**Hand-over note after the customer visit**

The customer builds small electromechanical assemblies and moves parts between trays and fixtures by hand. They want a bench-mounted SCARA assembly robot arm. The control cabinet is a separate job and will be matched to the arm. We expect to sell 400 arms a year as a mid-priced machine: cost matters, but not before accuracy.

**Work**
- Load: 6 kg including the gripper, with parts up to 150 mm across.
- All stations lie 220 to 580 mm from the shoulder axis, inside one fixed sector of 160 degrees. We may choose which way the sector faces relative to the foot.
- Tool speed: at least 1.3 m/s at the outer edge of that area.
- Return to a taught point within 0.1 mm.
- Lift at least 60 mm in half a second. Only an upper and a lower height are needed.
- Press parts down with at least 150 N.
- Turn the part at least 150 degrees each way and set its heading within 1 degree. It should keep its heading while the arm swings.

**Fits**
- Their grippers have a 16 mm bore, 20 mm deep, with a clamp screw, and take air through the middle.
- Shop air is 0.5 MPa.
- Leave at least 240 mm between bench and tool mount when the tool is down.
- The foot gets 400 x 400 mm of bench. The guard allows 1050 mm of height. The bench carries 120 kg.

**Duty and safety**
- Two shifts, indoors, dry.
- If power fails, the tool must not fall to the bottom and the gripper must not let go.
- An axis that runs away must be caught without damage.
- Wear parts in the tool-turning drive must be replaceable on site without opening the arm's main drives.

**Design reasoning**

## What the work area asks of the arm

Links of 400 and 250 mm reach 650 mm. With the elbow bent 160° the tool comes in to √(400² + 250² − 2·400·250·cos 20°) = 186 mm. The elbow bends one way only, so the tool runs up to 39° ahead of the inner link. With 200° of shoulder swing, 182° is common to every radius from 220 to 580 mm. That sector is centred 30° counter-clockwise of straight ahead, seen from above.

I set the shoulder at 90°/s and the elbow at 150°/s. At 580 mm the two add to 1.5 m/s.

The motors' own rotors dominate the inertia. The shoulder armature, 1.44 kg and 66 mm across, counts as at most ½ · 1.44 · 0.033² · 157² = 19 kg m² at the joint. With arm, load and wave generator I estimate 30 kg m² in all, and 4.5 kg m² at the elbow.

## Where to put bearings and motors

| Choice | Taken | Weighed against it | What settles it |
|---|---|---|---|
| Shoulder bearings | about 255 mm apart, in the jaws of a C-shaped head | a pair 60 mm apart under the gear | 0.01 mm of give moves the tool 0.025 mm, against 0.11 mm |
| Swing reducers | strain wave | planetary with 3 arcmin of backlash | 3 arcmin at 650 mm is 0.57 mm |
| Elbow servo | on the elbow | in the base, with a belt | 5.5 kg at 0.4 m makes up only 0.9 of the 30 kg m²; a belt would add stretch |
| Lift | air cylinder | motor and screw | only two heights are needed |
| Roll motor | under the head, with belts | on the tool head | equal pulleys past both joints keep the heading by themselves |

The head clamps on a steel post 190 mm behind the shoulder axis. The post is pressed 95 mm deep into an iron pedestal and runs on 178 mm above the head's upper clamp. The inner link forks round the outer link's hub, so the elbow also has a bearing on each side.

## Torque at the two swings

| | Shoulder | Elbow |
|---|---|---|
| Brushed DC servo | 250 W, 0.8 N m | 150 W, 0.5 N m |
| Reduction | 157:1 | 80:1 |
| Rated / peak after losses | 90 / 150 N m | 30 / 60 N m |
| Time to full speed at peak | 1.57 · 30 / 150 = 0.31 s | 2.62 · 4.5 / 60 = 0.20 s |
| Bearings, upper / lower | 32009 / 32005 | 32007 / 32005 |

Both axes are vertical, so gravity doesn't turn them and I fit no brakes. Each reducer cup is held by eight screws. At the shoulder they grip 8 · 30 kN · 0.1 · 20 mm = 480 N m, and at the elbow about 190 N m. The straight elbow stop makes 4.5 kN · 42 mm = 189 N m, which would leave no real margin if the whole torque reached them. A diamond-coated friction shim, 0.1 mm thick, therefore lies between the elbow's cup and its shaft: at a friction of 0.2 instead of 0.1 the screws hold 380 N m. The shoulder has no such shim. Its buffer makes 7.4 kN · 58 mm = 429 N m, only about a tenth below the grip, so a shim must be added there too, or the share that reaches the screws worked out. Encoders of 500 lines, counted fourfold, resolve 0.013 mm at the tool for the shoulder and 0.010 mm for the elbow.

## Catching a runaway

Overrun switches open 6° past both shoulder ends and the straight elbow, and urethane is met at 9°. At its set speed the shoulder carries ½ · 30 · 1.57² = 37 J. A buffer takes that in 10 mm at 7.4 kN.

Folded, the tool head would strike the inner link 2.3° past the range, which is too short for a full-speed stop. I crank the outer link by 20°, so that the head lies parallel to the inner link there. A switch opens 20° before that end, and beyond it the controller cuts the drives if the elbow exceeds 40°/s. A small bumper takes the rest.

If the controller itself fails, that check fails with it, and the head would hit the inner link at full speed. So the cabinet gets a speed monitor, separate from the controller, that makes the same check. It also cuts the drives wherever either swing exceeds its set speed, for which the stops are sized: at its rated 150 W / 0.5 N m = 300 rad/s, a runaway motor turns the elbow at 215°/s instead of 150°/s. The monitor compares each tachogenerator with its encoder, whose paired lines show a break, and cuts the drives when either signal is lost.

## Lift and press

A 25 mm cylinder with a 10 mm rod gives 245 N up and π/4 · (25² − 10²) · 0.5 = 206 N down. The next smaller size, 20 mm with an 8 mm rod, gives 132 N, short of the 150 N unless the gripper's weight helps. It stands rod upward behind the tool shaft and moves it through a yoke.

The rod is 64 mm off the shaft, so pressing makes 206 · 0.064 = 13 N m. A double-row bearing in the yoke passes this to the ball spline and keeps it off the rod.

Without current the valve vents both lines, and pilot-operated check valves shut both cylinder ports. The gripper valve is bistable and stays as it was.

## Turning the part

A stepper of 1.4 N m drives through 15 and 60 teeth. One full step is 1.8 / 4 = 0.45° at the tool; driven directly it would be 1.8°. About 4 N m remains when running. A 6 kg disc of 150 mm needs ½ · 6 · 0.075² · 42 rad/s² = 0.7 N m to reach 240°/s in 0.1 s.

Two more belts run over pulleys of 39 teeth. Stock lengths of 1000 and 700 mm leave 5 mm each, which an eccentric idler takes up.

Two belts circle the shoulder shaft. Its lower bearing therefore sits in a removable cartridge. With the arm propped and the cartridge out, 15 mm is free round the shaft's end and belts pass over it. The gear case stays shut. Pressed straight into the pulley, the shoulder pulley's own bearings would come out only with the shaft drawn. They sit in a steel sleeve instead, whose 54 mm flange lies in a recess under the 60-tooth wheel. Four screws go through flange and wheel into the pulley. The roll's home switch stands 3 mm above the lower jaw, so it is first screwed down by four turns, 4 mm. With both belts slack and the screws out, the sleeve draws down over the shaft's end and leaves through the cartridge's 56 mm hole, while wheel and pulley rest on the lower jaw. The switch then goes back to its 1 mm gap with fresh sealant, and home is set again.

## Pieces at 400 a year

| Pieces | Material | Process | What it asks of the shape |
|---|---|---|---|
| Pedestal | cast iron | sand casting, bored | 11 mm column wall; risers at the post boss |
| Head, links, tool head | aluminium A356 | sand casting, bored | 1.5° draft, mostly 2.5 mm stock; chills at heavy bosses of the head and inner link |
| Post | mild steel S235 tube | sawn, ground | one outside diameter throughout |
| Joint shafts | 42CrMo4 | turned, ground | everything slides on from an end |
| Cartridge, collars, spacers, roll and pulley sleeves | C45 | turned | plain steps |
| Pulleys | aluminium 6061-T6 | turned, hobbed | flanges, where used, fitted after hobbing |
| Sleeve bush | phosphor bronze | turned | plain ring |
| Brackets, cam, hood, connector box | sheet or plate steel | laser, bent where needed | one thickness each |
| Junction boxes | aluminium 6061-T6 | milled | pocket from one side |

This volume doesn't repay dies, and sand cores give the hollow links. Servos, reducers, bearings, cylinder, valves, belts and the ball spline set are bought. The spline's hollow 18.2 mm shaft ends in the 16 mm tool seat and carries the gripper air.

## Lines round the joints

No line passes through the shoulder or the elbow. Three air tubes, a switch cord and two elbow motor cords leave a connector box beside the post. They hang in coils at the shoulder, and the tubes and a further switch cord go on in a second coil at the elbow. Glands, and a clamp on the outer link, grip them at each end of a coil, so plugs don't carry the pull.

## Building it

1. Press in the post and clamp the head on it.
2. Set the inner link in the jaws with its belt and pulley and the stepper's belt, and drop the shoulder shaft through.
3. Fit the cartridge, tighten the nut, clamp the link, then add reducer and servo from above.
4. Bolt the tool head to the outer link aside, fit its sleeve, spline and cylinder, and repeat the joint at the elbow, with the friction shim under the cup.
5. Fit the last belt, idlers, switches, boxes and lines. Fill with oil and set home.

## Check against the brief

| Target | Verdict |
|---|---|
| 6 kg, parts 150 mm across | met in drive torque; bearings and spline to be tested over two shifts |
| 220–580 mm over 160° | met: 186–650 mm, 182°; at 220 mm straight ahead a centred 150 mm part passes the front cover with only 5 mm to spare |
| 1.3 m/s at the outer edge | met: 1.5 m/s |
| 0.1 mm return | to be tested |
| 60 mm lift in 0.5 s | stroke met, 75 mm; time to be tested, 0.38 s at 200 mm/s |
| 150 N down | met above the lower stop: 206 N before friction; at the stop, the stop screw takes the force |
| 150° each way, heading kept | met: 180° |
| Heading within 1° | to be tested; a step is 0.45° |
| Gripper mount and air | met: seat 16 mm across and 20 mm long, with a flat for the clamp screw; 6 mm air bore |
| 240 mm under the tool mount | met: 286 mm |
| Foot 400 mm, height 1050 mm | met: 344 and 931 mm; the connector box overhangs the foot by about 45 mm on one side |
| 120 kg | about 100 kg estimated; weigh the first arm |
| Power failure | to be tested; I expect the lift to stop within 15 mm. The gripper valve stays put, but a gripper closed by air holds only while shop air lasts: a check valve ahead of the manifold must be added and isn't in the model yet |
| Runaway caught | to be tested at all four ends, with the speed monitor in the cabinet |
| Wear parts of the tool-turning drive changed on site | to be tested on the first arm; the shoulder pulley's bearings come out in a sleeve 54 mm across, through a 56 mm hole |
| Two shifts, indoors, dry | life not shown: hours for bearings, reducers and belts, and the change interval of the motor brushes, must be worked out before release |
| Mid price | not costed |

Weak spots:
- The folded end relies on speed checks in the cabinet, which is a separate job. The arm must not run on a cabinet without the speed monitor. This stays open until the monitor is in the cabinet's order and proved with the arm.
- The back walls of both gear housings are thick for their feed paths, so the first castings must be cut open. If they are porous, the walls must be cored thinner.
- The one-way elbow makes the work sector lopsided; the brief leaves its direction to us.

design.py (build123d, millimetres) builds the pieces and their assembly, and ends with product, the parts list, where each made piece names the folder of its shop programs. Its other words: bodies: what moves as one, the first standing still; joins: how the copies of a body hold; joints: a tree, each at 0 in the pose drawn; stops: copies that meet at the end of a range; loops: pins that close a linkage; couples: gears, screws, belts and cables; cables: drawn only; order: each copy with the way it comes from, and how far; show: about six seconds of the product at work; stands: false if it is held, hung or bolted down; mounted: what a wall, door or bench holds; yearly: how many are made in a year; spec: the ratings, loads, sizes and flows of such a product; drives: what moves each axis; tools: tool points with their payload; unit: two parts of one bought reducer or screw; tolerances: datums, sizes and fits that matter, by piece. Part 1 of 5:

FILE: design.py
"""Pieces that sit on a joint axis have their origin on that axis at floor level, so a z size is a height in the robot."""
import functools
import math
from collections import namedtuple

from build123d import *


# ---------------------------------------------------------------- kinds of size
# Holes of one kind: mouths, the way in, drill, full depth; thread (d, pitch, length), counterbore (d, depth), countersink d, reamer d.
Holes = namedtuple("Holes", "name spots way d depth thread counterbore sink ream", defaults=(None, None, 0, 0))
# A turned piece from its lower end upward: (diameter, up to z) outside and inside; reliefs (d, from, to); threads (d, pitch, from, to);
# a ramp leads up to an outside step (its number, from this diameter, at this angle).
Round = namedtuple("Round", "start outside inside reliefs threads ramp", defaults=((), (), (), None))
# A stepped bore from its mouth inward: (diameter, floor z).
Bore = namedtuple("Bore", "name at mouth steps")
Bearing = namedtuple("Bearing", "bore outside width")
Servo = namedtuple("Servo", "face flat corner flange pilot pilot_depth bolts bolt bell body top cap cap_top power signal brush shaft shaft_end collar")
Reducer = namedtuple("Reducer", "ring_d ring_z ring_width ring_pilot ring_pcd ring_bolt ring_bolts cup_d cup_z boss_d boss spigot cup_pcd cup_bolt clamp wave_width shim", defaults=(0,))
Junction = namedtuple("Junction", "half length height z outlet inlet bracket screws gland")
Plug = namedtuple("Plug", "barrel reach drop boot")
# A cable gland: its thread, across its flats, and the lines (d, x, y) as they lie when they touch.
Gland = namedtuple("Gland", "thread across lines")
# An MS3102 box receptacle: its height on the wall, coupling thread, square flange, screw square, and the body behind it.
Socket = namedtuple("Socket", "z thread flange screws body")
# A steel strip rolled round the elbow's hub: its bands (from angle, to angle, from z, to z), and the angles and height of its screws.
Dog = namedtuple("Dog", "bands screws z")

UP, DOWN, EAST, WEST, NORTH, SOUTH = (0, 0, 1), (0, 0, -1), (1, 0, 0), (-1, 0, 0), (0, 1, 0), (0, -1, 0)
PITCH = {3: 0.5, 4: 0.7, 5: 0.8, 6: 1, 8: 1.25, 10: 1.5, 12: 1.75}
CLEAR = {3: 3.4, 4: 4.5, 5: 5.5, 6: 6.6, 8: 9, 10: 11, 12: 13.5}


def polar(r, angle, *z):
    return (r * math.cos(math.radians(angle)), r * math.sin(math.radians(angle)), *z)


def circle_of(pcd, count, z, first=0):
    return [polar(pcd / 2, first + 360 * k / count, z) for k in range(count)]


def tapped(name, spots, way, m, length, pitch=None, depth=None):
    pitch = pitch or PITCH[m]
    return Holes(name, spots, way, round(m - pitch + 0.01, 1), depth or length + 3 * pitch, (m, pitch, length))


def seat(bearing):
    return round(bearing.outside - (CUP_GRIP if bearing in (B32009, B32007, B32005) else BALL_GRIP), 2)


def at_height(holes, z):
    return [(x, y, z) for x, y, _ in holes.spots]


# ---------------------------------------------------------------- axes
INNER_LENGTH, OUTER_LENGTH = 400, 250
SHOULDER_HOME, SHOULDER_SWING, SHOULDER_SET = 170, 200, 5
ELBOW_SWING, ELBOW_SET = 160, 144
CRANK = 180 - ELBOW_SWING  # folded right in, the tool head lies parallel to the inner link
TOOL_AT = polar(OUTER_LENGTH, -CRANK)
STROKE = 75
DRAFT, STOCK, LEAD_IN, SLIT = 1.5, 2.5, 0.5, 1.6
LEAN = math.tan(math.radians(DRAFT))
PRESS, DRIVE, SLIDE = 0.01, 0.03, 0.02  # k5 and m6 over, and g6 under, the nominal size
BALL_GRIP, CUP_GRIP = 0.02, 0.04  # M7 and P7: an aluminium seat under the size of a ball bearing, and of a tapered cup
DOWEL_POSITION = 0.02  # the zone in which each hole of a pair of dowels lies, so that both dowels go in

# ---------------------------------------------------------------- pedestal and post
FOOT_SIZE, FOOT_Y, FOOT_TOP, FOOT_CORNER, FOOT_SLOPE = 344, 122, 30, 28, 7
BENCH = 3  # the foot stands on this level; the anchors run on into the bench and are drawn only so far
POST_Y, POST_TOP, POST_CAP = 190, 802, 8
POST_TUBE, POST_D = 90, 89.1  # too long for the lathe: cold-drawn tube is ground 0.48 a side, more than its tolerance (0.2) and its bow (0.25)
POST_WALL, POST_FOOT, POST_GROUND, POST_LEAD = 10, 170, POST_D - 3 * SLIDE, (1.2, 30)  # the lead-in at each end: a side, and degrees to the axis
POST_BORE = POST_TUBE - 2 * POST_WALL
COLUMN_BASE, COLUMN_HEAD = (84, 86, FOOT_TOP - 1), (71, 92, 243)  # half width, front face, height
PEDESTAL_TOP, PEDESTAL_NECK, NECK_FRONT, NECK_CORNER, COLUMN_BLEND = 265, 140, 112, 18, 9
RATING_PLATE, SERIAL_PLATE, PLATES_Y, RATING_PLATE_Z, SERIAL_PLATE_Z = (70, 33, 0.8), (70, 20, 0.8), 145, 155, 122
PEDESTAL_WALL, FOOT_POCKET = 11, 16
ANCHORS = Holes("anchor holes", [(x, FOOT_Y + y, BENCH) for x in (-138, 138) for y in (-145, 145)], UP, CLEAR[12], FOOT_TOP + 1)
ANCHOR_STUD = 54
FOOT_DOWELS = Holes("dowel pilots", [(-106, -21, BENCH), (113, 204, BENCH)], UP, 7.8, FOOT_TOP + 1)
FOOT_PORT = Holes("cable hole", [(0, 8, BENCH)], UP, 22, FOOT_TOP + 1)
POST_GRIP = 0.06  # pressed in with 50 kN, the post holds over 1000 N m
POST_SOCKET = Bore("post socket", (0, POST_Y), PEDESTAL_TOP, [(round(POST_GROUND - POST_GRIP, 2), POST_FOOT)])
POST_SCREW = tapped("post screw", [(PEDESTAL_NECK / 2, POST_Y, 253)], WEST, 8, 28)
POST_CAP_GROOVE = (POST_BORE - 4, POST_TOP - 12, POST_TOP - 6)  # for the tip of the set screw
POST_CAP_SHAPE = Round(POST_TOP - 16, [(POST_BORE - 0.5, POST_TOP), (POST_D - 0.2, POST_TOP + POST_CAP)], (), [POST_CAP_GROOVE])
POST_CAP_SCREW = tapped("cap screw", [(0, POST_Y + POST_D / 2, sum(POST_CAP_GROOVE[1:]) / 2)], SOUTH, 5, POST_WALL + 2)

# ---------------------------------------------------------------- bought drive units
SHOULDER_MOTOR = Servo(face=730, flat=84, corner=97, flange=8, pilot=130, pilot_depth=4, bolts=63, bolt=8, bell=[(83.5, 738), (83.5, 756), (78, 792), (76, 794)],
                       body=120, top=877, cap=80, cap_top=932, power=(99, 780), signal=(70, 889), brush=823, shaft=14, shaft_end=672, collar=692)
ELBOW_MOTOR = Servo(face=685, flat=62, corner=78, flange=6, pilot=95, pilot_depth=3, bolts=49.5, bolt=6, bell=[(60, 691), (60, 701), (63, 703), (63, 734), (62, 735)],
                    body=117, top=815, cap=76, cap_top=871, power=(82, 726), signal=(58, 832), brush=768, shaft=11, shaft_end=618, collar=634)
# Cup-type strain wave sets, sizes 32 and 25; each ring gear is centred by its spigot, in a bore that is cut with the bearing's
SHOULDER_GEAR = Reducer(ring_d=110, ring_z=676, ring_width=20, ring_pilot=90, ring_pcd=100, ring_bolt=5, ring_bolts=12,
                        cup_d=82, cup_z=628, boss_d=52, boss=7, spigot=26, cup_pcd=40, cup_bolt=8, clamp=3, wave_width=14)
ELBOW_GEAR = Reducer(ring_d=85, ring_z=621, ring_width=16, ring_pilot=67, ring_pcd=75, ring_bolt=4, ring_bolts=8,
                     cup_d=62, cup_z=600, boss_d=40, boss=5, spigot=20, cup_pcd=30, cup_bolt=6, clamp=3, wave_width=11, shim=0.1)
CUP_BOLTS = 8  # class 12.9: oiled, they hold 480 N m at the shoulder and 190 at the elbow, about twice the stalled motor; the elbow's friction shim makes that 380
RING_SPIGOT, RING_ROOM, WAVE_HUB = 3, 3, 12  # length; over the ring gear's diameter; over the motor shaft's
SHOULDER_RATIO, ELBOW_RATIO = 157, 80
SIGNAL_PLUG, POWER_PLUG = Plug(barrel=33, reach=59, drop=28, boot=32), Plug(barrel=27, reach=46, drop=20, boot=14)  # MIL-C-5015 shells 20 and 16
RECEPTACLE = 12
# Bearings and the height of their lower faces
B32009, B32007, B32005 = Bearing(45, 75, 20), Bearing(35, 62, 18), Bearing(25, 47, 15)
B6805, B6003, B6808, B6006, B6903 = Bearing(25, 37, 7), Bearing(17, 35, 10), Bearing(40, 52, 7), Bearing(30, 55, 13), Bearing(17, 30, 7)
B3202 = Bearing(15, 35, 15.9)  # two rows hold the yoke square to the tool shaft, so that the piston rod only pushes and pulls
SHOULDER_UPPER, SHOULDER_LOWER, ELBOW_UPPER, ELBOW_LOWER = 591, 339, 570, 450
# A cage stands proud of its cone's small face: the room that it needs there, as (diameter, depth), in the housing and on the shaft
CAGE_PROUD, SHOULDER_CAGE_ROOM, ELBOW_CAGE_ROOM, LOWER_CAGE_ROOM = 1.5, (68, 4.5), (55, 4), (30, 3.5)
SHIM = (25.1, LOWER_CAGE_ROOM[0], 1)  # the pack is chosen so that the shaft nut clamps the spacers just as the tapered bearings get their preload
SHOULDER_SEAL, ELBOW_SEAL = Bearing(45, 60, 7), Bearing(35, 47, 7)
SHOULDER_SEAL_Z, ELBOW_SEAL_Z = SHOULDER_UPPER - SHOULDER_CAGE_ROOM[1] - SHOULDER_SEAL.width, ELBOW_UPPER - ELBOW_CAGE_ROOM[1] - ELBOW_SEAL.width
SEAL_LAND, SEAL_RAMP = 0.2, (4, 18)  # a land is this much under size, so that the cone passes it; its DIN 3760 lead-in, on the diameter and in degrees
# The lower bearings run in grease, between a lip seal above and a dish below; each has a nipple
GREASE_SEAL, JAW_SEAL_Z, FORK_SEAL_Z, DISH_T = Bearing(35, 42, 4), 366, 469, 1
KMK4, KMK6, GUK15 = (20, 1, 32, 9), (30, 1.5, 45, 9), (15, 1, 24, 8)  # lock nuts: thread, pitch, across, high
O_RING_CORD, O_RING_GROOVE, O_RING_DEPTH, SHOULDER_O_RING, ELBOW_O_RING = 2, 3, 1.5, 138, 102
SWITCH_THREAD, SWITCH_LENGTH, SWITCH_GAP = (8, 1), 45, 1  # inductive switches; the gap is set by the thread
# End stops: the shoulder's and the straight elbow's take top speed with 6 kg, 37 J and 15 J
OVERRUN, OVERTRAVEL = 6, 9  # degrees past the range at which the overrun switch opens, and at which a buffer is met
BUFFER_D, BUFFER_HEIGHT, BUFFER_STUD, BUFFER_LEVER, BUFFER_Z = 30, 30, 12, 58, 558  # shoulder: gives 10 mm at 7.4 kN
STOP_PIN, STOP_SLEEVE, STOP_LEVER = (16, 60), (50, 34), 42  # straight elbow: gives 8 mm at 4.5 kN
# Folded, the tool head meets the inner link 2.3 degrees past the range, too soon to stop from top speed. So a switch opens 20 degrees ahead, and from there the drives
# are cut at over 40 degrees a second. No runaway then brings more than 2.1 J to the bumper: it is met 1 degree past the range and gives 2.4 mm at 1.5 kN, 175 N m
FOLD_APPROACH, FOLD_OVERRUN = 20, 0.6  # degrees before and past the folded end at which the two switches open
BUMPER_D, BUMPER_HEIGHT, BUMPER_STUD, BUMPER_POCKET = 25, 12, 10, (29, 8)


def motor_bolts(motor, z):
    return [(x * motor.bolts, y * motor.bolts, z) for x, y in ((1, 1), (-1, 1), (-1, -1), (1, -1))]


def ring_bolts(gear):
    return circle_of(gear.ring_pcd, gear.ring_bolts, gear.ring_z, 15 if gear is SHOULDER_GEAR else 0)


def cup_bolts(gear, z):
    return circle_of(gear.cup_pcd, CUP_BOLTS, z, 180 / CUP_BOLTS)


def reducer_case(motor, gear, pilot_floor, spigot_floor):
    """The upper steps of a gear housing's bore: motor pilot, room for the ring gear, and its spigot."""
    return [(motor.pilot, pilot_floor), (gear.ring_d + RING_ROOM, gear.ring_z), (gear.ring_pilot, spigot_floor)]


def lower_seat(d, bearing_z, seal_z, top):
    return [(d, bearing_z + B32005.width), (GREASE_SEAL.outside, seal_z + GREASE_SEAL.width), (GREASE_SEAL.bore + 2, top)]


def grease_way(axis_x, r, angle, seal_z):
    """The nipple's thread, and the hole from it to the room under the seal."""
    x, y, z = polar(r, angle, seal_z - 2)
    spots, way = [(axis_x + x, y, z)], polar(-1, angle, 0)
    return tapped("grease nipple", spots, way, 6, 7), Holes("grease way", spots, way, 3, r - GREASE_SEAL.outside / 2 + 1)


# ---------------------------------------------------------------- C-shaped head
HEAD_FLANGE_FLAT, HEAD_FLANGE_CORNER, HEAD_FLANGE_Z = 85, 98.5, 696
HEAD_NECK, HEAD_CONE_Z, HEAD_CONE_TOP = 110, 648, 160
RIM_HALF, RIM_BOTTOM, RIM_TOP, RIM_ROUND, RIM_COVE = 67, 575, 595, 3, 7
UPPER_BOSS_FRONT, UPPER_BOSS_TOP, POST_BOSS_D, LOWER_BOSS_TOP = 142, 624, 123, 378
RIB_HALF, RIB_WALL = 44, 8
RIB_POCKET_FLOOR = RIM_TOP - 6
SPINE_PAD, SPINE_FRONT, SPINE_HALF, SPINE_D = (40, 104), 116, 60, 116
JAW_FRONT, JAW_REAR, JAW_TOP, JAW_UNDER, JAW_HALF, JAW_STOCK = -12, 148, 371, 358, 65.4, 3.5
JAW_BOSS_D, JAW_BOSS_BOTTOM, JAW_WEB_HALF, JAW_PAD_REAR, JAW_PAD_INNER = 76, 338, 10, 46, 39
EAR_HALF, EAR_REAR, POST_LAND = 28, 274, 345
BOX_PAD_X, BOX_PAD_D = -80, 24
HEAD_GLASS_X, HEAD_GLASS_Z, GLASS_BOSS_D, GLASS_THREAD, BOSS_ROUND, BOSS_BLEND = 74, 655, 31, (20, 1.5), 1.5, 3
HEAD_FILLER_Z, HEAD_DRAIN_Z, PORT_BOSS_D = 721, 612, 18
SHOULDER_BORE = Bore("reducer case", (0, 0), SHOULDER_MOTOR.face, [
    *reducer_case(SHOULDER_MOTOR, SHOULDER_GEAR, 716, 672), (88, 607), (seat(B32009), SHOULDER_UPPER),
    (SHOULDER_CAGE_ROOM[0], SHOULDER_UPPER - SHOULDER_CAGE_ROOM[1]), (SHOULDER_SEAL.outside, SHOULDER_SEAL_Z)])
CARTRIDGE_D, CARTRIDGE_FLANGE, CARTRIDGE_TOP, CARTRIDGE_PCD = 56, 4, 373, 66
CARTRIDGE = Round(JAW_BOSS_BOTTOM - CARTRIDGE_FLANGE, [(JAW_BOSS_D, JAW_BOSS_BOTTOM), (CARTRIDGE_D - 2 * SLIDE, CARTRIDGE_TOP)], lower_seat(seat(B32005), SHOULDER_LOWER, JAW_SEAL_Z, CARTRIDGE_TOP))
JAW_BORE = Bore("cartridge bore", (0, 0), JAW_BOSS_BOTTOM, [(CARTRIDGE_D, JAW_TOP + 1)])
JAW_THREADS = tapped("cartridge screws", circle_of(CARTRIDGE_PCD, 3, JAW_BOSS_BOTTOM, 60), UP, 4, 10)
CARTRIDGE_HOLES = Holes("cartridge screws", at_height(JAW_THREADS, CARTRIDGE.start), UP, CLEAR[4], CARTRIDGE_FLANGE + 1)
JAW_GREASE, CARTRIDGE_GREASE = grease_way(0, JAW_BOSS_D / 2, -45, JAW_SEAL_Z)[0], grease_way(0, CARTRIDGE_D / 2, -45, JAW_SEAL_Z)[1]
HEAD_POST_BORES = [Bore("lower post bore", (0, POST_Y), PEDESTAL_TOP, [(POST_D, POST_LAND + 3)]), Bore("upper post bore", (0, POST_Y), UPPER_BOSS_TOP + 1, [(POST_D, RIM_BOTTOM - 4)])]
HEAD_MOTOR_HOLES = tapped("motor screws", motor_bolts(SHOULDER_MOTOR, SHOULDER_MOTOR.face), DOWN, SHOULDER_MOTOR.bolt, 20)
HEAD_RING_HOLES = tapped("ring gear screws", ring_bolts(SHOULDER_GEAR), DOWN, SHOULDER_GEAR.ring_bolt, 13)
HEAD_CLAMP_HOLES = Holes("clamp screws", [(EAR_HALF, 258, z) for z in (295, 348, 599)], WEST, CLEAR[12], EAR_HALF - SLIT / 2)
HEAD_CLAMP_THREADS = tapped("clamp threads", [(-EAR_HALF, y, z) for _, y, z in HEAD_CLAMP_HOLES.spots], EAST, 12, EAR_HALF + 4)
HEAD_GLASS_HOLE = tapped("sight glass", [(HEAD_GLASS_X, 0, HEAD_GLASS_Z)], WEST, GLASS_THREAD[0], 13, GLASS_THREAD[1], 36)
# The case is filled until oil runs out at the level plug, which is the middle of the wave generator's bearing and of the teeth; the glass, lower down, must show full.
# A duct past the ring gear joins filler and level plug to the room under it. The filler takes a breather
OIL_LEVEL = SHOULDER_MOTOR.collar - SHOULDER_GEAR.wave_width / 2
HEAD_LEVEL_HOLE = tapped("level plug", [(-80, 0, OIL_LEVEL + 3.5)], EAST, 8, 12, 1, 22)
OIL_DUCT_WIDTH, OIL_DUCT_X, OIL_DUCT_FLOOR = 12, (-38, -54), SHOULDER_GEAR.ring_z - 7
HEAD_FILLER = tapped("filler", [(-HEAD_FLANGE_FLAT, 0, HEAD_FILLER_Z)], EAST, 8, 12, 1, 22)
HEAD_DRAIN = tapped("drain", [(-RIM_HALF, 0, HEAD_DRAIN_Z)], EAST, 8, 12, 1, 38)
HEAD_BRACKET_HOLES = tapped("box bracket screws", [(x, -HEAD_FLANGE_FLAT + 0.5, 710) for x in (-18, 18)], NORTH, 5, 13)
HEAD_BOX_HOLES = tapped("connector box screws", [(BOX_PAD_X, POST_Y, z) for z in (290, 345)], EAST, 8, 17)
HEAD_STEPPER_HOLES = tapped("stepper plate screws", [(x, y, JAW_UNDER) for x in (-52, 52) for y in (10, 32)], UP, 6, 18)
HOOD_SCREWS = {1: [(0, 365), (132, 365)], -1: [(0, 365), (85, 365)]}  # on the left, ahead of the connector box
HEAD_HOOD_HOLES = [tapped("cover screws", [(s * JAW_HALF, y, z) for y, z in spots], (-s, 0, 0), 4, 9) for s, spots in HOOD_SCREWS.items()]
HEAD_SWITCH_HOLES = tapped("switch bracket screws", [(JAW_WEB_HALF, y, 340) for y in (56, 76)], WEST, 4, 11)
HEAD_ROLL_SWITCH = tapped("roll home switch", [(-28, 28, JAW_UNDER - JAW_STOCK)], UP, SWITCH_THREAD[0], 21, SWITCH_THREAD[1])
ROLL_SWITCH_ROOM = 13  # a flute for it in the jaw's boss and the cartridge's flange
HEAD_TOOLING_HOLES = Holes("tooling holes", [(-RIB_HALF, 104, 612), (-RIB_HALF, 112, 326)], EAST, CLEAR[6], 2 * RIB_HALF)  # to screw it down for slitting

# ---------------------------------------------------------------- inner link: x runs from the shoulder to the elbow
LINK_HALF, LINK_TOP, ROOT_D, ROOT_BOTTOM, LINK_BOTTOM, LINK_RISE = 43, 573, 104, 404, 415, (45, 200)
ROOT_FLATS = 102.6  # for the vises
LINK_WALL, CHANNEL_TOP, SKIRT_D, ROOT_HUB_BOTTOM = 7, 446, 88, 442
FORK_D, FORK_FLOOR, FORK_ROOF = 94, 476, 556
FORK_WALL = [(-73.5, -50), (-72, 0), (-72.3, 8), (-111, 50)]  # about the elbow axis
CASE_FLARE = [(FORK_D / 2, 598), (52, 632), (61, 662)]
CASE_FLANGE_Z, CASE_BACK, GUSSET = 668, -62, (283, 628)
CASE_GLASS, CASE_PORT, CASE_DRAIN = (19, 56, 628), (-17, 59, 643), (-19, 50, 594)
CASE_LUG = (56, 10, 594, 606)  # reach, half width, from, to
LINK_RIBS, RIB_TOP, LINK_WINDOW_HALF, LINK_WINDOWS = (150, 235), 505, 24, [(90, 172), (196, 292)]
COVER_FROM, COVER_TO, COVER_HALF, COVER_Z, COVER_T = 75, 298, 38, 568, 2
ROOT_SEAT, ROOT_RECESS, ROOT_LEDGE = 40, 48, ROOT_HUB_BOTTOM + 2  # the link stands on a collar in this recess
ROOT_BORE = Bore("root bore", (0, 0), LINK_TOP - 0.4, [(ROOT_SEAT, ROOT_HUB_BOTTOM - 2)])
BUFFER_LUG_HALF, BUFFER_LUG_BOTTOM, BUFFER_ANGLE = 47, 541, 180 - SHOULDER_HOME + OVERTRAVEL  # a V under the head's upper jaw, parallel to the link's flanks
BUFFER_SEAT = Vector(polar(BUFFER_LEVER, BUFFER_ANGLE)) + Vector(polar(LINK_HALF + BUFFER_HEIGHT, 90 + BUFFER_ANGLE))
HEAD_BUFFER_HOLES = [tapped("buffer", [(side * BUFFER_SEAT.X, BUFFER_SEAT.Y, BUFFER_Z)], polar(1, 90 + side * BUFFER_ANGLE, 0), 8, BUFFER_STUD + 2) for side in (1, -1)]
ELBOW_BORE = Bore("reducer case", (INNER_LENGTH, 0), ELBOW_MOTOR.face, [
    *reducer_case(ELBOW_MOTOR, ELBOW_GEAR, 676, ELBOW_UPPER + 14), (seat(B32007), ELBOW_UPPER),
    (ELBOW_CAGE_ROOM[0], ELBOW_UPPER - ELBOW_CAGE_ROOM[1]), (ELBOW_SEAL.outside, ELBOW_SEAL_Z)])
FORK_BORE = Bore("lower bearing seat", (INNER_LENGTH, 0), CHANNEL_TOP + 2, lower_seat(seat(B32005), ELBOW_LOWER, FORK_SEAL_Z, FORK_FLOOR + 1))
FORK_GREASE = grease_way(INNER_LENGTH, FORK_D / 2, -25, FORK_SEAL_Z)
FORK_RECESS, IDLER_BOSS_D, IDLER_BOSS_STOCK, IDLER_FACE_D = 56, 26, 2, 30
ROOT_SCREW_X, ROOT_SCREW_Z, ROOT_SCREW_SEAT = -29, (456, 500, 543), 20
ROOT_CLAMP_HOLES = Holes("clamp screws", [(ROOT_SCREW_X, 48, z) for z in ROOT_SCREW_Z], SOUTH, CLEAR[8], 48, None, (14, 48 - ROOT_SCREW_SEAT))
ROOT_CLAMP_THREADS = tapped("clamp threads", [(ROOT_SCREW_X, 0, z) for z in ROOT_SCREW_Z], SOUTH, 8, 24)
ROOT_SET_SCREW = tapped("set screw", [(0, ROOT_D / 2, ROOT_SCREW_Z[1])], SOUTH, 8, 36)
ROOT_TOOLING_HOLE = Holes("tooling hole", [(0, -ROOT_D / 2, ROOT_SCREW_Z[1])], NORTH, ROOT_SET_SCREW.d, 36)  # this and the next hold it down for slitting
GUSSET_TOOLING_HOLE = Holes("tooling hole", [(325, LINK_HALF, 590)], SOUTH, CLEAR[6], 2 * LINK_HALF + 1)


def about_elbow(spots):
    return [(INNER_LENGTH + x, y, z) for x, y, z in spots]


CASE_MOTOR_HOLES = tapped("motor screws", about_elbow(motor_bolts(ELBOW_MOTOR, ELBOW_MOTOR.face)), DOWN, ELBOW_MOTOR.bolt, 18.5)
CASE_RING_HOLES = tapped("ring gear screws", about_elbow(ring_bolts(ELBOW_GEAR)), DOWN, ELBOW_GEAR.ring_bolt, 11)
CASE_GLASS_HOLE = tapped("sight glass", about_elbow([CASE_GLASS]), SOUTH, GLASS_THREAD[0], 13, GLASS_THREAD[1], 17)
# The oil stands to the middle of the glass, which is the wave generator's. It goes in at the port and out at the cock; a slanted way joins the glass to the room under the ring gear
CASE_OIL_WAY = Holes("oil way", about_elbow([polar(60, 67.5, CASE_GLASS[2] + 2)]), tuple(Vector(polar(-1, 67.5, -0.6)).normalized()), 5, 34)
CASE_OIL_HOLES = tapped("port and cock", about_elbow([CASE_PORT, CASE_DRAIN]), SOUTH, 8, 14, 1, 36)
CASE_VENT = tapped("vent", about_elbow([(-11, ELBOW_MOTOR.flat + 1, 674)]), (0, *polar(1, 166)), 5, 10, depth=18)
CASE_LUG_HOLE = Holes("transport lug", about_elbow([(CASE_LUG[0], 0, CASE_LUG[2])]), UP, CLEAR[6], 14)
# Three switches look at the elbow's hub: overrun (both ends), home, and approach to the folded end; the middle one is set aside, out of its neighbours' fields
OVERRUN_Z, HOME_Z, APPROACH_Z, SWITCH_ANGLE, HOME_SWITCH_ANGLE = 528, 538, 548, 180, 196
ELBOW_SWITCHES = [(SWITCH_ANGLE, OVERRUN_Z, -FORK_WALL[1][0]), (HOME_SWITCH_ANGLE, HOME_Z, 74), (SWITCH_ANGLE, APPROACH_Z, -FORK_WALL[1][0])]  # angle, height, radius of the wall
FORK_SWITCH_HOLES = [tapped("elbow switch", about_elbow([polar(r, a, z)]), polar(1, a, 0), SWITCH_THREAD[0], 17, SWITCH_THREAD[1]) for a, z, r in ELBOW_SWITCHES]
EAR_R, EAR_BOTTOM, EAR_TOP = 19, 440, FORK_FLOOR - 1  # on the lower jaw, for the stop pin
BUMPER_X, BUMPER_Z, BUMPER_BOSS = 281, 511, (40, 24)  # its boss in the trough: across, and deep from the flank
BUMPER_HOLE = tapped("bumper", [(BUMPER_X, LINK_HALF - BUMPER_POCKET[1], BUMPER_Z)], SOUTH, 6, BUMPER_STUD + 1.5, depth=BUMPER_STUD + 3.5)
DISTRIBUTOR_X, DISTRIBUTOR_SIZE = 258, (26, 36, 18)  # on the trough's floor, where the leads of five switches meet the switch cord
DISTRIBUTOR_HOLES = tapped("distributor screws", [(DISTRIBUTOR_X, y, CHANNEL_TOP + LINK_WALL) for y in (-13, 13)], DOWN, 4, LINK_WALL + 1.5)
TROUGH_DRAINS = Holes("drain holes", [(x, 0, CHANNEL_TOP) for x in (110, 192, 290)], UP, CLEAR[6], LINK_WALL + 1)
LINK_COVER_HOLES = tapped("cover screws", [(x, y, COVER_Z) for x in (83, 290) for y in (-30, 30)], DOWN, 3, 9.5)
CABLE_PLATE_AT, CABLE_PLATE_SIZE, CABLE_HOLE_D, CABLE_EXIT_AT = (116, 0), (76, 62), 44, (272, 0)
CABLE_PLATE_HOLES = tapped("cable plate screws", [(CABLE_PLATE_AT[0], y, COVER_Z) for y in (-28, 28)], DOWN, 3, 9.5)
NAME_PLATE, NAME_PLATE_AT = (52, 55, 0.8), (179, 511)
IDLER_BOSS_Z, INNER_IDLER_AT, OUTER_IDLER_AT, IDLER_THROW = 440, (200, -15.3), (-108, 15.6), 4
LINK_IDLER_HOLE = tapped("idler screw", [(INNER_IDLER_AT[0] + IDLER_THROW, INNER_IDLER_AT[1], IDLER_BOSS_Z)], UP, 5, 15.5)

# ---------------------------------------------------------------- outer link and tool head
HUB_D, HUB_BOTTOM, HUB_TOP, NECK_HALF, NECK_TOP, NECK_WALL, NECK_POCKET = 80, 480, 552, 38, 522, 7, 88
HUB_SEAT, HUB_RECESS, HUB_LEDGE = 30, 37, HUB_BOTTOM + 2  # the hub stands on a collar in this recess
NOSE_D, TOOL_HEAD_BOTTOM, TOOL_HEAD_TOP, TOOL_HEAD_LENGTH, DECK_X, DECK_Z = 74, 416, 577, 135, -85, 552
FLANGE_X, FLANGE_T, FLANGE_HALF, FLANGE_STOCK = TOOL_AT[0] - TOOL_HEAD_LENGTH, 10, 36, 4.5
FLANGE_BOLTS, FLANGE_DOWELS = [(y, z) for y in (-26, 26) for z in (429, 537)], [(-14, 462), (14, 462)]
NOTCH_X, NOTCH_Y, NOTCH_R, NOTCHES = -121, 20.7, 4.5, [(-103, TOOL_HEAD_BOTTOM - 10, 443), (-88, 523, DECK_Z + 10)]  # to x, from z, to z
HUB_BORE = Bore("hub bore", (0, 0), HUB_TOP, [(HUB_SEAT, HUB_BOTTOM - 2)])
HUB_SCREW_Y, HUB_SCREW_Z, HUB_SCREW_SEAT = 24, (495, 520), -12
HUB_CLAMP_HOLES = Holes("clamp screws", [(-38, HUB_SCREW_Y, z) for z in HUB_SCREW_Z], EAST, CLEAR[8], 38, None, (14, 38 + HUB_SCREW_SEAT))
HUB_CLAMP_THREADS = tapped("clamp threads", [(0, HUB_SCREW_Y, z) for z in HUB_SCREW_Z], EAST, 8, 38)
HUB_SET_SCREW = tapped("set screw", [(-HUB_D / 2, 0, 506)], EAST, 8, 28)
DOG_SEAT, DOG_SEAT_Z, DOG_T, DOG_SLOT, ELBOW_HOME = 76, NECK_TOP + 1, 2, 3, 10  # the top of the hub is milled to this diameter; each dog is set in two slots


def facing_switch(elbow, switch=SWITCH_ANGLE):
    """The angle on the hub that a switch sees when the elbow is bent so far."""
    return switch - CRANK - elbow


# Each dog stays in front of its switches from where they open to far beyond the stop
STRAIGHT_DOG = Dog([(facing_switch(-OVERRUN), 238, OVERRUN_Z - 4, OVERRUN_Z + 5), (facing_switch(ELBOW_HOME, HOME_SWITCH_ANGLE), 238, OVERRUN_Z + 5, HOME_Z + 3)], (214, 230), OVERRUN_Z + 4.5)
FOLD_DOG = Dog([(-40, facing_switch(ELBOW_SWING + FOLD_OVERRUN), OVERRUN_Z - 4, APPROACH_Z - 3), (-40, facing_switch(ELBOW_SWING - FOLD_APPROACH), APPROACH_Z - 3, HUB_TOP)], (-16, -32), HOME_Z)
HUB_DOGS = [tapped("dog screw", [polar(DOG_SEAT / 2, a, dog.z)], polar(-1, a, 0), 4, 10) for dog in (STRAIGHT_DOG, FOLD_DOG) for a in dog.screws]
# A saddle on the flange holds the four lines at the lower end of their coil
LINE_CLAMP_X, LINE_CLAMP_SIZE, LINE_PITCH, SPLITTER_LENGTH = FLANGE_X - 6.5, (12, 46, 10), 7.5, 14
LINE_CLAMP_HOLES = tapped("line clamp screws", [(LINE_CLAMP_X, TOOL_AT[1] + y, DECK_Z) for y in (-18.5, 18.5)], DOWN, 4, 8)


def neck_outline(inset):
    """The cranked neck of the outer link: tangents from the hub to the flange."""
    r, x = NECK_HALF - inset, FLANGE_X - 6 - inset
    corners = [(x, TOOL_AT[1] - FLANGE_HALF + 3 + 2.4 * inset), (x, TOOL_AT[1] + FLANGE_HALF - 3 - 0.4 * inset)]
    touch = [polar(r, math.degrees(math.atan2(y, x) + s * math.acos(r / math.hypot(x, y)))) for (x, y), s in zip(corners, (-1, 1))]
    return [touch[0], *corners, touch[1]]


# the flat flank of the neck meets the stop sleeve
NECK_FLANK = Vector(neck_outline(0)[0]).normalized().rotate(Axis.Z, CRANK - OVERTRAVEL)
STOP_AT = tuple(NECK_FLANK * (NECK_HALF + STOP_SLEEVE[0] / 2) + NECK_FLANK.rotate(Axis.Z, 90) * STOP_LEVER)[:2]
FORK_STOP_HOLE = Holes("stop pin", about_elbow([(*STOP_AT, EAR_TOP + STOP_AT[1] * LEAN)]), DOWN, STOP_PIN[0] - 0.25, 24, ream=STOP_PIN[0] - DRIVE)
FLANGE_HOLES = Holes("head screws", [(FLANGE_X - FLANGE_T - FLANGE_STOCK, TOOL_AT[1] + y, z) for y, z in FLANGE_BOLTS], EAST, CLEAR[6], FLANGE_T + FLANGE_STOCK + 1, None, (12, FLANGE_STOCK))
FLANGE_DOWEL_HOLES = Holes("dowels", [(FLANGE_X, TOOL_AT[1] + y, z) for y, z in FLANGE_DOWELS], WEST, 5.8, 15, ream=6)
SLEEVE_UPPER, SLEEVE_LOWER, NOSE_CAP_SEAT, TOOL_HEAD_WALL = 560, 420, 55, 7
NOSE_TOP_BORE = Bore("upper bearing seat", (0, 0), TOOL_HEAD_TOP, [(NOSE_CAP_SEAT, SLEEVE_UPPER + B6808.width - 0.5), (seat(B6808), SLEEVE_UPPER)])
NOSE_BOTTOM_BORE = Bore("lower bearing seat", (0, 0), TOOL_HEAD_BOTTOM, [(seat(B6006), SLEEVE_LOWER + B6006.width + 0.5)])  # the outer ring stays clear of its floor
HAND_HOLE, HAND_HOLE_DEPTH = (-116, -52, 457, 498), 13  # in the inner flank, to set the lower throttle and reed switch: x and z, from and to
CYLINDER_X, SADDLE_HALF, SADDLE_LEG, SADDLE_TOP, SADDLE_T, SADDLE_SCREW_Y = -64, 19, 20, 600, 3, 29
TOOL_HEAD_BOLT_HOLES = Holes("head screws", [(-TOOL_HEAD_LENGTH, y, z) for y, z in FLANGE_BOLTS], EAST, CLEAR[6], 16)
TOOL_HEAD_DOWEL_HOLES = Holes("dowels", [(-TOOL_HEAD_LENGTH, y, z) for y, z in FLANGE_DOWELS], EAST, 5.8, 14, ream=6)
SADDLE_HOLES = tapped("bracket screws", [(CYLINDER_X, y, TOOL_HEAD_TOP) for y in (-SADDLE_SCREW_Y, SADDLE_SCREW_Y)], DOWN, 6, 12)
SADDLE_FOOT_HOLES = Holes("feet", at_height(SADDLE_HOLES, TOOL_HEAD_TOP), UP, CLEAR[6], SADDLE_T + 1)
SADDLE_NOSE_HOLE = Holes("cylinder nose", [(CYLINDER_X, 0, SADDLE_TOP)], DOWN, 22.5, SADDLE_T + 1)
NOSE_CAP_HOLES = tapped("cap screws", circle_of(65, 2, TOOL_HEAD_TOP, 50), DOWN, 3, 8)
FLANK_RELIEF = 2  # degrees by which the inner flank runs in toward the nose: the elbow's overtravel at its folded end
TOOL_HEAD_IDLER_HOLE = tapped("idler screw", [(OUTER_IDLER_AT[0] + IDLER_THROW, OUTER_IDLER_AT[1], TOOL_HEAD_BOTTOM)], UP, 5, 13)


def inner_flank(x):
    return NOSE_D / 2 - (x + TOOL_HEAD_LENGTH) * math.tan(math.radians(FLANK_RELIEF))


# ---------------------------------------------------------------- joint shafts
def joint_shaft_shape(start, below, lower, ledge, link_seat, link_top, seal, upper, bearing, gear):
    """Up from the nut: a sliding seat for all that the nut clamps, the link's seat, the seal's land, the cone's seat, and the flange for the cup.

    The link's seat, with its flat, is well under the seal's lip, and passes it without touching.
    """
    steps = [*below, (KMK4[0], lower + 2), (B32005.bore - SLIDE, ledge), (link_seat - SLIDE, link_top + 1), (seal.bore - SEAL_LAND, upper - 1),
             (bearing.bore + DRIVE, upper + bearing.width), (gear.boss_d + 2, gear.cup_z - gear.shim), (gear.spigot - SLIDE, gear.cup_z + 3)]
    return Round(start, steps, (), [(18.4, lower, lower + 2)], [(*KMK4[:2], below[-1][1] if below else start, lower)], (len(below) + 3, seal.bore - SEAL_RAMP[0], SEAL_RAMP[1]))


SHOULDER_SHAFT = joint_shaft_shape(326, [], SHOULDER_LOWER, ROOT_LEDGE, ROOT_SEAT, LINK_TOP, SHOULDER_SEAL, SHOULDER_UPPER, B32009, SHOULDER_GEAR)
ELBOW_SHAFT = joint_shaft_shape(395.5, [(B6003.bore + PRESS, 439)], ELBOW_LOWER, HUB_LEDGE, HUB_SEAT, HUB_TOP, ELBOW_SEAL, ELBOW_UPPER, B32007, ELBOW_GEAR)
STACK_BORE = B32005.bore + SLIDE
GREASE_DISH = Round(-DISH_T, [(B32005.outside - 0.6, 2.8)], [(KMK4[0] + 0.1, 0), (B32005.outside - 3, 2.8)])  # it turns with the shaft, 0.3 inside the bearing's seat
SHOULDER_CONE_FACE, ELBOW_CONE_FACE = SHOULDER_LOWER + B32005.width, ELBOW_LOWER + B32005.width
SEAL_SLEEVE = Round(SHOULDER_CONE_FACE + SHIM[2], [(LOWER_CAGE_ROOM[0], SHOULDER_CONE_FACE + LOWER_CAGE_ROOM[1]), (GREASE_SEAL.bore - SLIDE, CARTRIDGE_TOP), (28.5, 390)], [(STACK_BORE, 390)],
                    ramp=(1, GREASE_SEAL.bore - SEAL_RAMP[0], SEAL_RAMP[1]))
SHOULDER_COLLAR = Round(439, [(28.5, 440), (ROOT_RECESS - 0.1, ROOT_LEDGE)], [(STACK_BORE, ROOT_LEDGE)])
ELBOW_COLLAR = Round(ELBOW_CONE_FACE + SHIM[2], [(LOWER_CAGE_ROOM[0], ELBOW_CONE_FACE + LOWER_CAGE_ROOM[1]), (GREASE_SEAL.bore - SLIDE, HUB_LEDGE)], [(STACK_BORE, HUB_LEDGE)])
SHAFT_FLAT_DEPTH, SHAFT_FLAT_WIDTH = 1.5, 16


def shaft_end_hole(shaft):
    return tapped("end screw", [(0, 0, shaft.start)], UP, 6, 15)

def cup_threads(gear):
    length = 1.5 * gear.cup_bolt + 0.5
    return tapped("cup screws", cup_bolts(gear, gear.cup_z - gear.shim), DOWN, gear.cup_bolt, length, depth=length + 1.5 * PITCH[gear.cup_bolt] + 0.1)


def oil_ways(gear):
    """Down the spigot and out between two screws, so that the oil stands as high inside the cup as outside."""
    flange = gear.boss_d / 2 + 1
    return Holes("oil way", [(0, 0, gear.cup_z + 3)], DOWN, 6, 11), Holes("oil way", [(flange, 0, gear.cup_z - 6)], WEST, 3, flange - 1)


def clamp_ring_shape(gear):
    return Round(gear.cup_z + gear.boss, [(gear.boss_d, gear.cup_z + gear.boss + gear.clamp)], [(gear.spigot - 2, gear.cup_z + gear.boss + gear.clamp)])


def clamp_ring_holes(gear):
    return Holes("cup screws", cup_bolts(gear, gear.cup_z + gear.boss + gear.clamp), DOWN, CLEAR[gear.cup_bolt], gear.clamp + 1)


# ---------------------------------------------------------------- roll train: T5 belts of 380, 1000 and 700 mm
BELT_PITCH, BELT_WIDTH, BELT_BACK, PITCH_LINE, GROOVE_DEPTH, GROOVE_WIDTH, GROOVE_FLANK = 5, 12, 1.2, 0.42, 1.95, 2.96, 25
PULLEY_TEETH, WHEEL_TEETH, PINION_TEETH = 39, 60, 15  # each long belt has 5 mm to spare, which its idler takes up
FIRST_BELT_Z, INNER_BELT_Z, OUTER_BELT_Z = 377, 423, 399
PULLEY_FLANGE, WHEEL_REGISTER = (56, 66, 1), 54
LIP = [(0.5, 0), (0.5, 0.4), (-0.9, 2)]  # the end of a seat, rolled out over its flange: from the seat and from the flange


def tip_d(teeth):
    return round(teeth * BELT_PITCH / math.pi - 2 * PITCH_LINE, 1)


PULLEY_D, FLANGE_SEAT = tip_d(PULLEY_TEETH), PULLEY_FLANGE[0] - SLIDE
# The shoulder pulley's bearings sit in a sleeve that draws down through the wheel and the cartridge's hole; its flange lies in a recess under the wheel
PULLEY_BORE, WHEEL_RECESS, PULLEY_SLEEVE_FLANGE = 40, (55, 385), (54, 3)
SHOULDER_PULLEY = Round(390, [(WHEEL_REGISTER, 419), (FLANGE_SEAT, 422), (PULLEY_D, 436), (FLANGE_SEAT, 439)], [(PULLEY_BORE, 439)])
PULLEY_SLEEVE = Round(WHEEL_RECESS[1] - PULLEY_SLEEVE_FLANGE[1], [(PULLEY_SLEEVE_FLANGE[0], WHEEL_RECESS[1]), (PULLEY_BORE - 2 * SLIDE, 439)],
                      [(B6805.outside + 0.5, SHOULDER_PULLEY.start), (seat(B6805), 397), (33, 432), (seat(B6805), 439)])
ROLL_WHEEL = Round(375, [(tip_d(WHEEL_TEETH), 392)], [WHEEL_RECESS, (PULLEY_BORE + 0.4, SHOULDER_PULLEY.start), (WHEEL_REGISTER + 2 * SLIDE, 392)])
# The elbow's pulley has no flange in the belts' way: they slide on endwise, and a plate is then screwed on under them
KEEPER_T, KEEPER_BORE = 1.5, 41
ELBOW_PULLEY = Round(395, [(KEEPER_BORE - 0.3, 398), (PULLEY_D, 436), (FLANGE_SEAT, 439)], [(seat(B6003), 405), (31, 429), (seat(B6003), 439)])
KEEPER_HOLES = tapped("keeper screws", circle_of(49, 3, ELBOW_PULLEY.outside[0][1]), UP, 3, 8)
TOOL_PULLEY = Round(395, [(FLANGE_SEAT, 398), (PULLEY_D, 412), (FLANGE_SEAT, 415), (37, SLEEVE_LOWER)], [(47, 397), (KMK6[0] + 0.03, SLEEVE_LOWER)])
SHOULDER_SPACER = Round(397, [(28.5, 399), (32.4, 430), (28.5, 432)], [(B6805.bore + 0.2, 432)])  # its belly centres it in the sleeve
ELBOW_SPACER = Round(0, [(22, 24)], [(B6003.bore + 0.2, 24)])
# They hold sleeve, wheel and pulley together: 4 x 2 kN x 0.1 x 23.5 mm = 19 N m, against 5.6 from the stepper
WHEEL_THREADS = tapped("wheel screws", circle_of(47, 4, SHOULDER_PULLEY.start, 45), UP, 3, 10)
WHEEL_HOLES = Holes("wheel screws", at_height(WHEEL_THREADS, WHEEL_RECESS[1]), UP, CLEAR[3], 6)
PULLEY_SLEEVE_HOLES = Holes("wheel screws", at_height(WHEEL_THREADS, PULLEY_SLEEVE.start), UP, CLEAR[3], PULLEY_SLEEVE_FLANGE[1] + 1)
WHEEL_FLAG = tapped("home flag", [(39, 0, ROLL_WHEEL.start)], UP, 6, 10)
IDLER_BUSH = Round(-18, [(B6903.bore + PRESS, -4), (20, 0)])
IDLER_BUSH_HOLES = [Holes("eccentric hole", [(IDLER_THROW, 0, 0)], DOWN, CLEAR[5], 19), Holes("hole for a pin key", [(-4.5, 0, IDLER_BUSH.start)], UP, 3, 8)]
KEY, KEY_Z, KEY_SEAT = (4, 16), 411, 2.5  # DIN 6885 width and length
STEPPER_Y, STEPPER_FLANGE, STEPPER_PILOT, STEPPER_BOLTS, STEPPER_LENGTH, STEPPER_SHAFT, STEPPER_PLATE_T = -89, 83, 73, 69.6, 68, 9.5, 5  # NEMA 34
STEPPER_FACE, STEPPER_FLAT, PINION_HUB, PINION_SCREW_Z = JAW_UNDER - STEPPER_PLATE_T, STEPPER_SHAFT / 2 - 0.8, 17, FIRST_BELT_Z - 6
STEPPER_HOLES = tapped("stepper screws", [(x * STEPPER_BOLTS / 2, STEPPER_Y + y * STEPPER_BOLTS / 2, STEPPER_FACE) for x in (-1, 1) for y in (-1, 1)], UP, 5, STEPPER_PLATE_T + 2)
CAM_T, CAM_D, CAM_LOBE_R, CAM_LOBE, CAM_HOME, CAM_TRACK = 3, 38, 45, 30, 192, 40  # at the ends of the range the lobe is clear of the overrun switches' faces
CAM_PIN, CAM_PIN_SPOTS = (3, 8), [polar(6.2, a, SHOULDER_SHAFT.start) for a in (0, 150)]
SHAFT_PIN_HOLES = Holes("cam dowels", CAM_PIN_SPOTS, UP, CAM_PIN[0] - 0.2, 6, ream=CAM_PIN[0])
CAM_PIN_HOLES = Holes("cam dowels", CAM_PIN_SPOTS, DOWN, CAM_PIN[0] - 0.2, CAM_T + 2, ream=CAM_PIN[0] + 0.03)
SHOULDER_SWITCHES = [polar(CAM_TRACK, CAM_HOME + a) for a in (CAM_LOBE / 2, -CAM_LOBE / 2 - OVERRUN, SHOULDER_SWING + CAM_LOBE / 2 + OVERRUN)]  # home and two overruns
SWITCH_SHELF_Z, SWITCH_BRACKET_T = 297, 3
SWITCH_SHELF_HOLES = tapped("switches", [(x, y, SWITCH_SHELF_Z) for x, y in SHOULDER_SWITCHES], UP, SWITCH_THREAD[0], 5.5, SWITCH_THREAD[1])

# ---------------------------------------------------------------- stroke
# Ball spline NB SSPF20: nut and hollow shaft come ground and matched, with the ends machined to these sizes.
# In this series 20 is the nominal size and the shaft is ground to 18.2; a set with a full 20 mm shaft is no substitute
SHAFT_D, SHAFT_TIP, SHAFT_AIR, TOOL_SEAT, TOOL_SEAT_LENGTH = 18.2, 289, 6, 16, 20  # tool seat 16 h7 with a flat
YOKE_D, YOKE_BOTTOM, YOKE_TOP, YOKE_ARM_HALF, YOKE_ARM_BOTTOM = 53, 621, 641, 11, 627
TOOL_SHAFT = Round(SHAFT_TIP, [(TOOL_SEAT - 0.01, SHAFT_TIP + TOOL_SEAT_LENGTH), (SHAFT_D, YOKE_TOP - B3202.width), (B3202.bore + PRESS, YOKE_TOP), (GUK15[0], 653)],
                   [(SHAFT_AIR, 653)], [(13.4, YOKE_TOP - 1, YOKE_TOP + 1)], [(*GUK15[:2], YOKE_TOP + 1, 653)])
SWIVEL_HOLE = tapped("air swivel", [(0, 0, TOOL_SHAFT.outside[-1][1])], DOWN, 8, 9, 1)
GROOVE_D, GROOVE_SINK, GROOVE_FROM, GROOVES = 3.2, 1, 316, 4
SPLINE_FLANGE, SPLINE_BODY, SPLINE_Z, SPLINE_LENGTH, SPLINE_SCREW_SEAT = (51, 7), 32, 582, 60, 2.6
SPLINE_PCD, SPLINE_SLOT = 40, (-98, 45)  # a curved recess in the flange: from this angle, through that
SPLINE_BOTTOM = SPLINE_Z + SPLINE_FLANGE[1] - SPLINE_LENGTH
SLEEVE_START, BUSH_SEAT = TOOL_PULLEY.inside[0][1] - KMK6[3], 21  # the nut stands out of the pulley, for the hook spanner and its locking screw
SLEEVE_BUSH = Round(SLEEVE_START, [(BUSH_SEAT + 2 * DRIVE, SLEEVE_START + 20)], [(SHAFT_D + 0.1, SLEEVE_START + 20)])  # pressed in, its bore closes to a play of 0.05
# the nut clamps pulley and inner ring against the sleeve's shoulder
ROLL_SLEEVE = Round(SLEEVE_START, [(KMK6[0], 402), (B6006.bore + PRESS, SLEEVE_LOWER + B6006.width), (35, SPLINE_BOTTOM - 6), (38, SLEEVE_UPPER - 2), (B6808.bore + PRESS, SLEEVE_UPPER + B6808.width), (43, 569), (48, SPLINE_Z)],
                    [(BUSH_SEAT, SLEEVE_BUSH.outside[0][1]), (19, SPLINE_BOTTOM - 1), (SPLINE_BODY + 0.02, SPLINE_Z)], [(27.6, 399, 402)], [(*KMK6[:2], SLEEVE_START, 399)])
SPLINE_HOLES = tapped("spline nut screws", circle_of(SPLINE_PCD, 4, SPLINE_Z, 10), DOWN, 4, 9)
NOSE_CAP = Round(SLEEVE_UPPER + B6808.width + 0.2, [(NOSE_CAP_SEAT - 0.15, TOOL_HEAD_TOP), (NOSE_D, TOOL_HEAD_TOP + 4)], [(49, TOOL_HEAD_TOP + 4)])
NOSE_CAP_SINKS = Holes("cap screws", at_height(NOSE_CAP_HOLES, NOSE_CAP.outside[-1][1]), DOWN, CLEAR[3], 5, sink=6.72)
YOKE_BORE = Bore("bearing seat", (0, 0), YOKE_TOP, [(seat(B3202), YOKE_TOP - B3202.width), (29, YOKE_BOTTOM - 1)])
YOKE_COVER_T, YOKE_COVER_D, YOKE_COVER_HOLE = 2, 51, 29
YOKE_COVER_HOLES = tapped("cover screws", circle_of(43, 4, YOKE_TOP, 45), DOWN, 3, 8)
STOP_SCREW_HOLE = tapped("stop screw", [(-33, 0, YOKE_TOP)], DOWN, 6, 22.5)
UNION_X, UNION_TURN, UNION_PLATE_T, UNION_THREAD = -90, 40, 2, 10
# ISO 6432 cylinder, bore 25: nose M22 x 1.5, rod thread M10 x 1.25, 22 long and 28 from the mounting face, ports G1/8; the stop screw ends the stroke 5 short of the piston's
CYLINDER_BORE, CYLINDER_STROKE, CYLINDER_D, CYLINDER_BOTTOM, PISTON = 25, 80, 30, 448, (477, 493)
CYLINDER_NOSE, NOSE_THREAD_LENGTH, ROD_D, ROD_PITCH, G_EIGHTH = 22, 16, 10, 1.25, (9.73, 0.907)
CYLINDER_NUT = (27, 9, 13)  # across flats, height of the flats, height of the crown
ROD_THREAD = [SADDLE_TOP - SADDLE_T + 28 + CYLINDER_STROKE - STROKE + z for z in (0, 22)]
YOKE_ROD_HOLE = tapped("piston rod", [(CYLINDER_X, 0, YOKE_TOP)], DOWN, ROD_D, YOKE_TOP - YOKE_ARM_BOTTOM + 3, ROD_PITCH)
YOKE_ROD_RELIEF = (ROD_D + 0.5, ROD_THREAD[0] + 1.5)  # diameter, up to z
PILOT_PORT = (-18, 9)  # of each port's valve: how far out, and to each side
CYLINDER_PORTS, REED_Z = (465, 582), (sum(PISTON) / 2, sum(PISTON) / 2 + STROKE)

# ---------------------------------------------------------------- covers and boxes
SHEET, BEND_R = 1.5, 1.5
HOOD_HALF, HOOD_TOP, HOOD_BOTTOM, HOOD_FRONT, HOOD_BOW, HOOD_TOP_REAR, HOOD_REAR, HOOD_TAIL_TOP = 67, 395, 278, -140, 113, 64, 140, 373
HOOD_SLOT = 62
HOOD_HOLE_D, HOOD_HOLE_AT = 3, (-7, -53)
LOUVRE_Y, LOUVRE_Z, LOUVRE_PITCH, LOUVRE_COUNT, LOUVRE_SIZE = -69, 319, 11, 5, (64, 5)
# The arm's harness: three air tubes and the switch cord, of 6, which share a sleeve where they don't move, and the elbow's power and encoder cords, of 8
LINE_D, CORD_D, SHOULDER_CORD_D, STEPPER_CORD_D, TRUNK_D, AIR_BORE, PILOT_D, LEAD_D = 6, 8, 9, 7, 18, 4, 4, 3.5
ARM_GLAND = Gland(32, 36, ((LINE_D, -7.1, 1.6), (LINE_D, -3, 6), (LINE_D, 3, 6), (LINE_D, 7.1, 1.6), (CORD_D, -4, -4.7), (CORD_D, 4, -4.7)))
TOOL_GLAND = Gland(25, 28, ((LINE_D, -3, -3), (LINE_D, -3, 3), (LINE_D, 3, 3), (LINE_D, 3, -3)))
MOTOR_GLAND = Gland(32, 36, ((SHOULDER_CORD_D, -4.5, 0), (SHOULDER_CORD_D, 4.5, 0)))
LEAD_GLAND = Gland(25, 28, ((LEAD_D, 1.8, 5.3), (LEAD_D, -1.8, 5.3), (LEAD_D, -1.8, 1.8), (LEAD_D, 1.8, 1.8), (STEPPER_CORD_D, 0, -3.2)))
TRUNK_LINES = [*TOOL_GLAND.lines, (CORD_D, -4, -12.4), (CORD_D, 4, -12.4)]  # the four in the sleeve take 14.5 of its bore of 16; the two cords are tied on beside it
BARE_BUNDLE, TIED_BUNDLE = 20.6, 26.5  # round all six lines, and round sleeve and cords
GLAND_PITCH, GLAND_THREAD, GLAND_HEIGHT, GLAND_NUT, GLAND_SPREAD, GLAND_HOLE = 1.5, 7, 19, 4, 1.18, 32.4  # the rubber insert holds the lines apart, and its cap nut squeezes it on them
SHOULDER_BOX = Junction(half=37, length=82, height=38, z=735, outlet=44, inlet=25, bracket=5, screws=12, gland=ARM_GLAND)
ELBOW_BOX = Junction(half=31, length=72, height=34, z=722, outlet=40, inlet=22, bracket=4, screws=24, gland=TOOL_GLAND)
JUNCTION_LID, ELBOW_BOX_R, ELBOW_BOX_ANGLE = 2, 83, 45
JUNCTION_WALL, JUNCTION_BACK = 4, 8
ELBOW_BOX_STUD = tapped("bonding screw", [(5, ELBOW_BOX.half - 5, 0)], UP, 3, 8)
BRACKET_FOOT_HOLE = Holes("motor screw", [(ELBOW_MOTOR.bolts * math.sqrt(2), 0, ELBOW_MOTOR.face + ELBOW_MOTOR.flange)], UP, CLEAR[6], ELBOW_BOX.bracket + 1)


def lid_holes(box):
    return tapped("lid screws", [(5, 5 - box.half, box.height), (5, box.half - 5, box.height), (box.length - 5, 0, box.height)], DOWN, 3, 8)


def back_holes(box):
    return tapped("bracket screws", [(0, side * (box.half - 15), box.screws) for side in (-1, 1)], EAST, 4, JUNCTION_BACK + 2)


def inlet_hole(box):
    return Holes("trunk inlet", [(JUNCTION_BACK + 9.5 + box.inlet / 2, -box.half, (box.height + JUNCTION_WALL) / 2)], NORTH, box.inlet, JUNCTION_WALL + 1)


def outlet_hole(box):
    return tapped("gland", [(box.outlet, 0, 0)], UP, box.gland.thread, JUNCTION_WALL + 2 * GLAND_PITCH, GLAND_PITCH, JUNCTION_WALL + 2 * GLAND_PITCH + 1)


BOX_OUTER_X, BOX_FRONT, BOX_BOTTOM, BOX_LID_SLOPE = -192, 100, 165, 6
BOX_REAR, BOX_TOP = 260, 390
BOX_GLANDS, BOX_LEADS = [(-154, 160, BOX_TOP), (-154, 207, BOX_TOP)], (-160, 125, BOX_BOTTOM)
BOX_AIR, BOX_SILENCER = (-100, BOX_REAR, 306), (-100, BOX_REAR, 334)
# Power, control and feedback have a socket each, of shells 22, 20 and 24, so that no plug fits another's
POWER_SOCKET, CONTROL_SOCKET, FEEDBACK_SOCKET = Socket(225, 34.9, 41.3, 31.75, 31.8), Socket(280, 31.75, 38.1, 29.4, 28.6), Socket(335, 38.1, 44.5, 34.9, 34.9)
SOCKETS, SOCKET_X, SOCKET_T, SOCKET_TAIL = [POWER_SOCKET, CONTROL_SOCKET, FEEDBACK_SOCKET], -140, 3.2, 16
SOCKET_SPOTS = [(SOCKET_X + x * s.screws / 2, BOX_REAR, s.z + z * s.screws / 2) for s in SOCKETS for x in (-1, 1) for z in (-1, 1)]
EARTH_AT = (SOCKET_X, BOX_REAR, 182)  # the wall is masked round it
LEAD_GLAND_HOLE, STANDOFF_HOLE, CLINCH = 25.4, 4.2, {3: (4.2, 6.3, 1.5), 4: (5.4, 7.9, 2)}  # clinch nuts: hole, body, height
BOX_LID_SCREWS = [(-183, y, z) for y in (BOX_FRONT, BOX_REAR) for z in (368, 348)]
LID_LENGTH, LID_CHEEK, LID_STUD_AT = 216, (24, 44), (205, -68, 0)
BOARD_SIZE, BOARD_CORNER, BOARD_T, BOARD_AT, BOARD_HOLES, STANDOFF = (120, 80), 2, 1.6, (180, 225), [(x, y) for x in (-54, 54) for y in (-34, 34)], 10
CONTROLLER_PLUG, VALVE_PLUG = (-20, 31), (32, 31)
SIGNAL_PLUGS, OVERRUN_PLUGS, ARM_PLUG = [(38 - 14 * k, -31) for k in range(2)], [(44 - 15 * k, -19) for k in range(2)], (0, -31)  # shoulder and roll home; the shoulder's overruns; the arm's switch cord
VALVE_AT, VALVE_SCREWS, VALVE_PORTS, VALVE_SLICES, VALVE_HEIGHT = (140, 320), (-25, 25), (-9, 9), (12, -12), 52  # the stroke's valve, then the gripper's
VALVE_OUTLETS = [(VALVE_SLICES[0], VALVE_PORTS[0]), (VALVE_SLICES[0], VALVE_PORTS[1]), (VALVE_SLICES[1], VALVE_PORTS[1])]  # lift, lower, grip
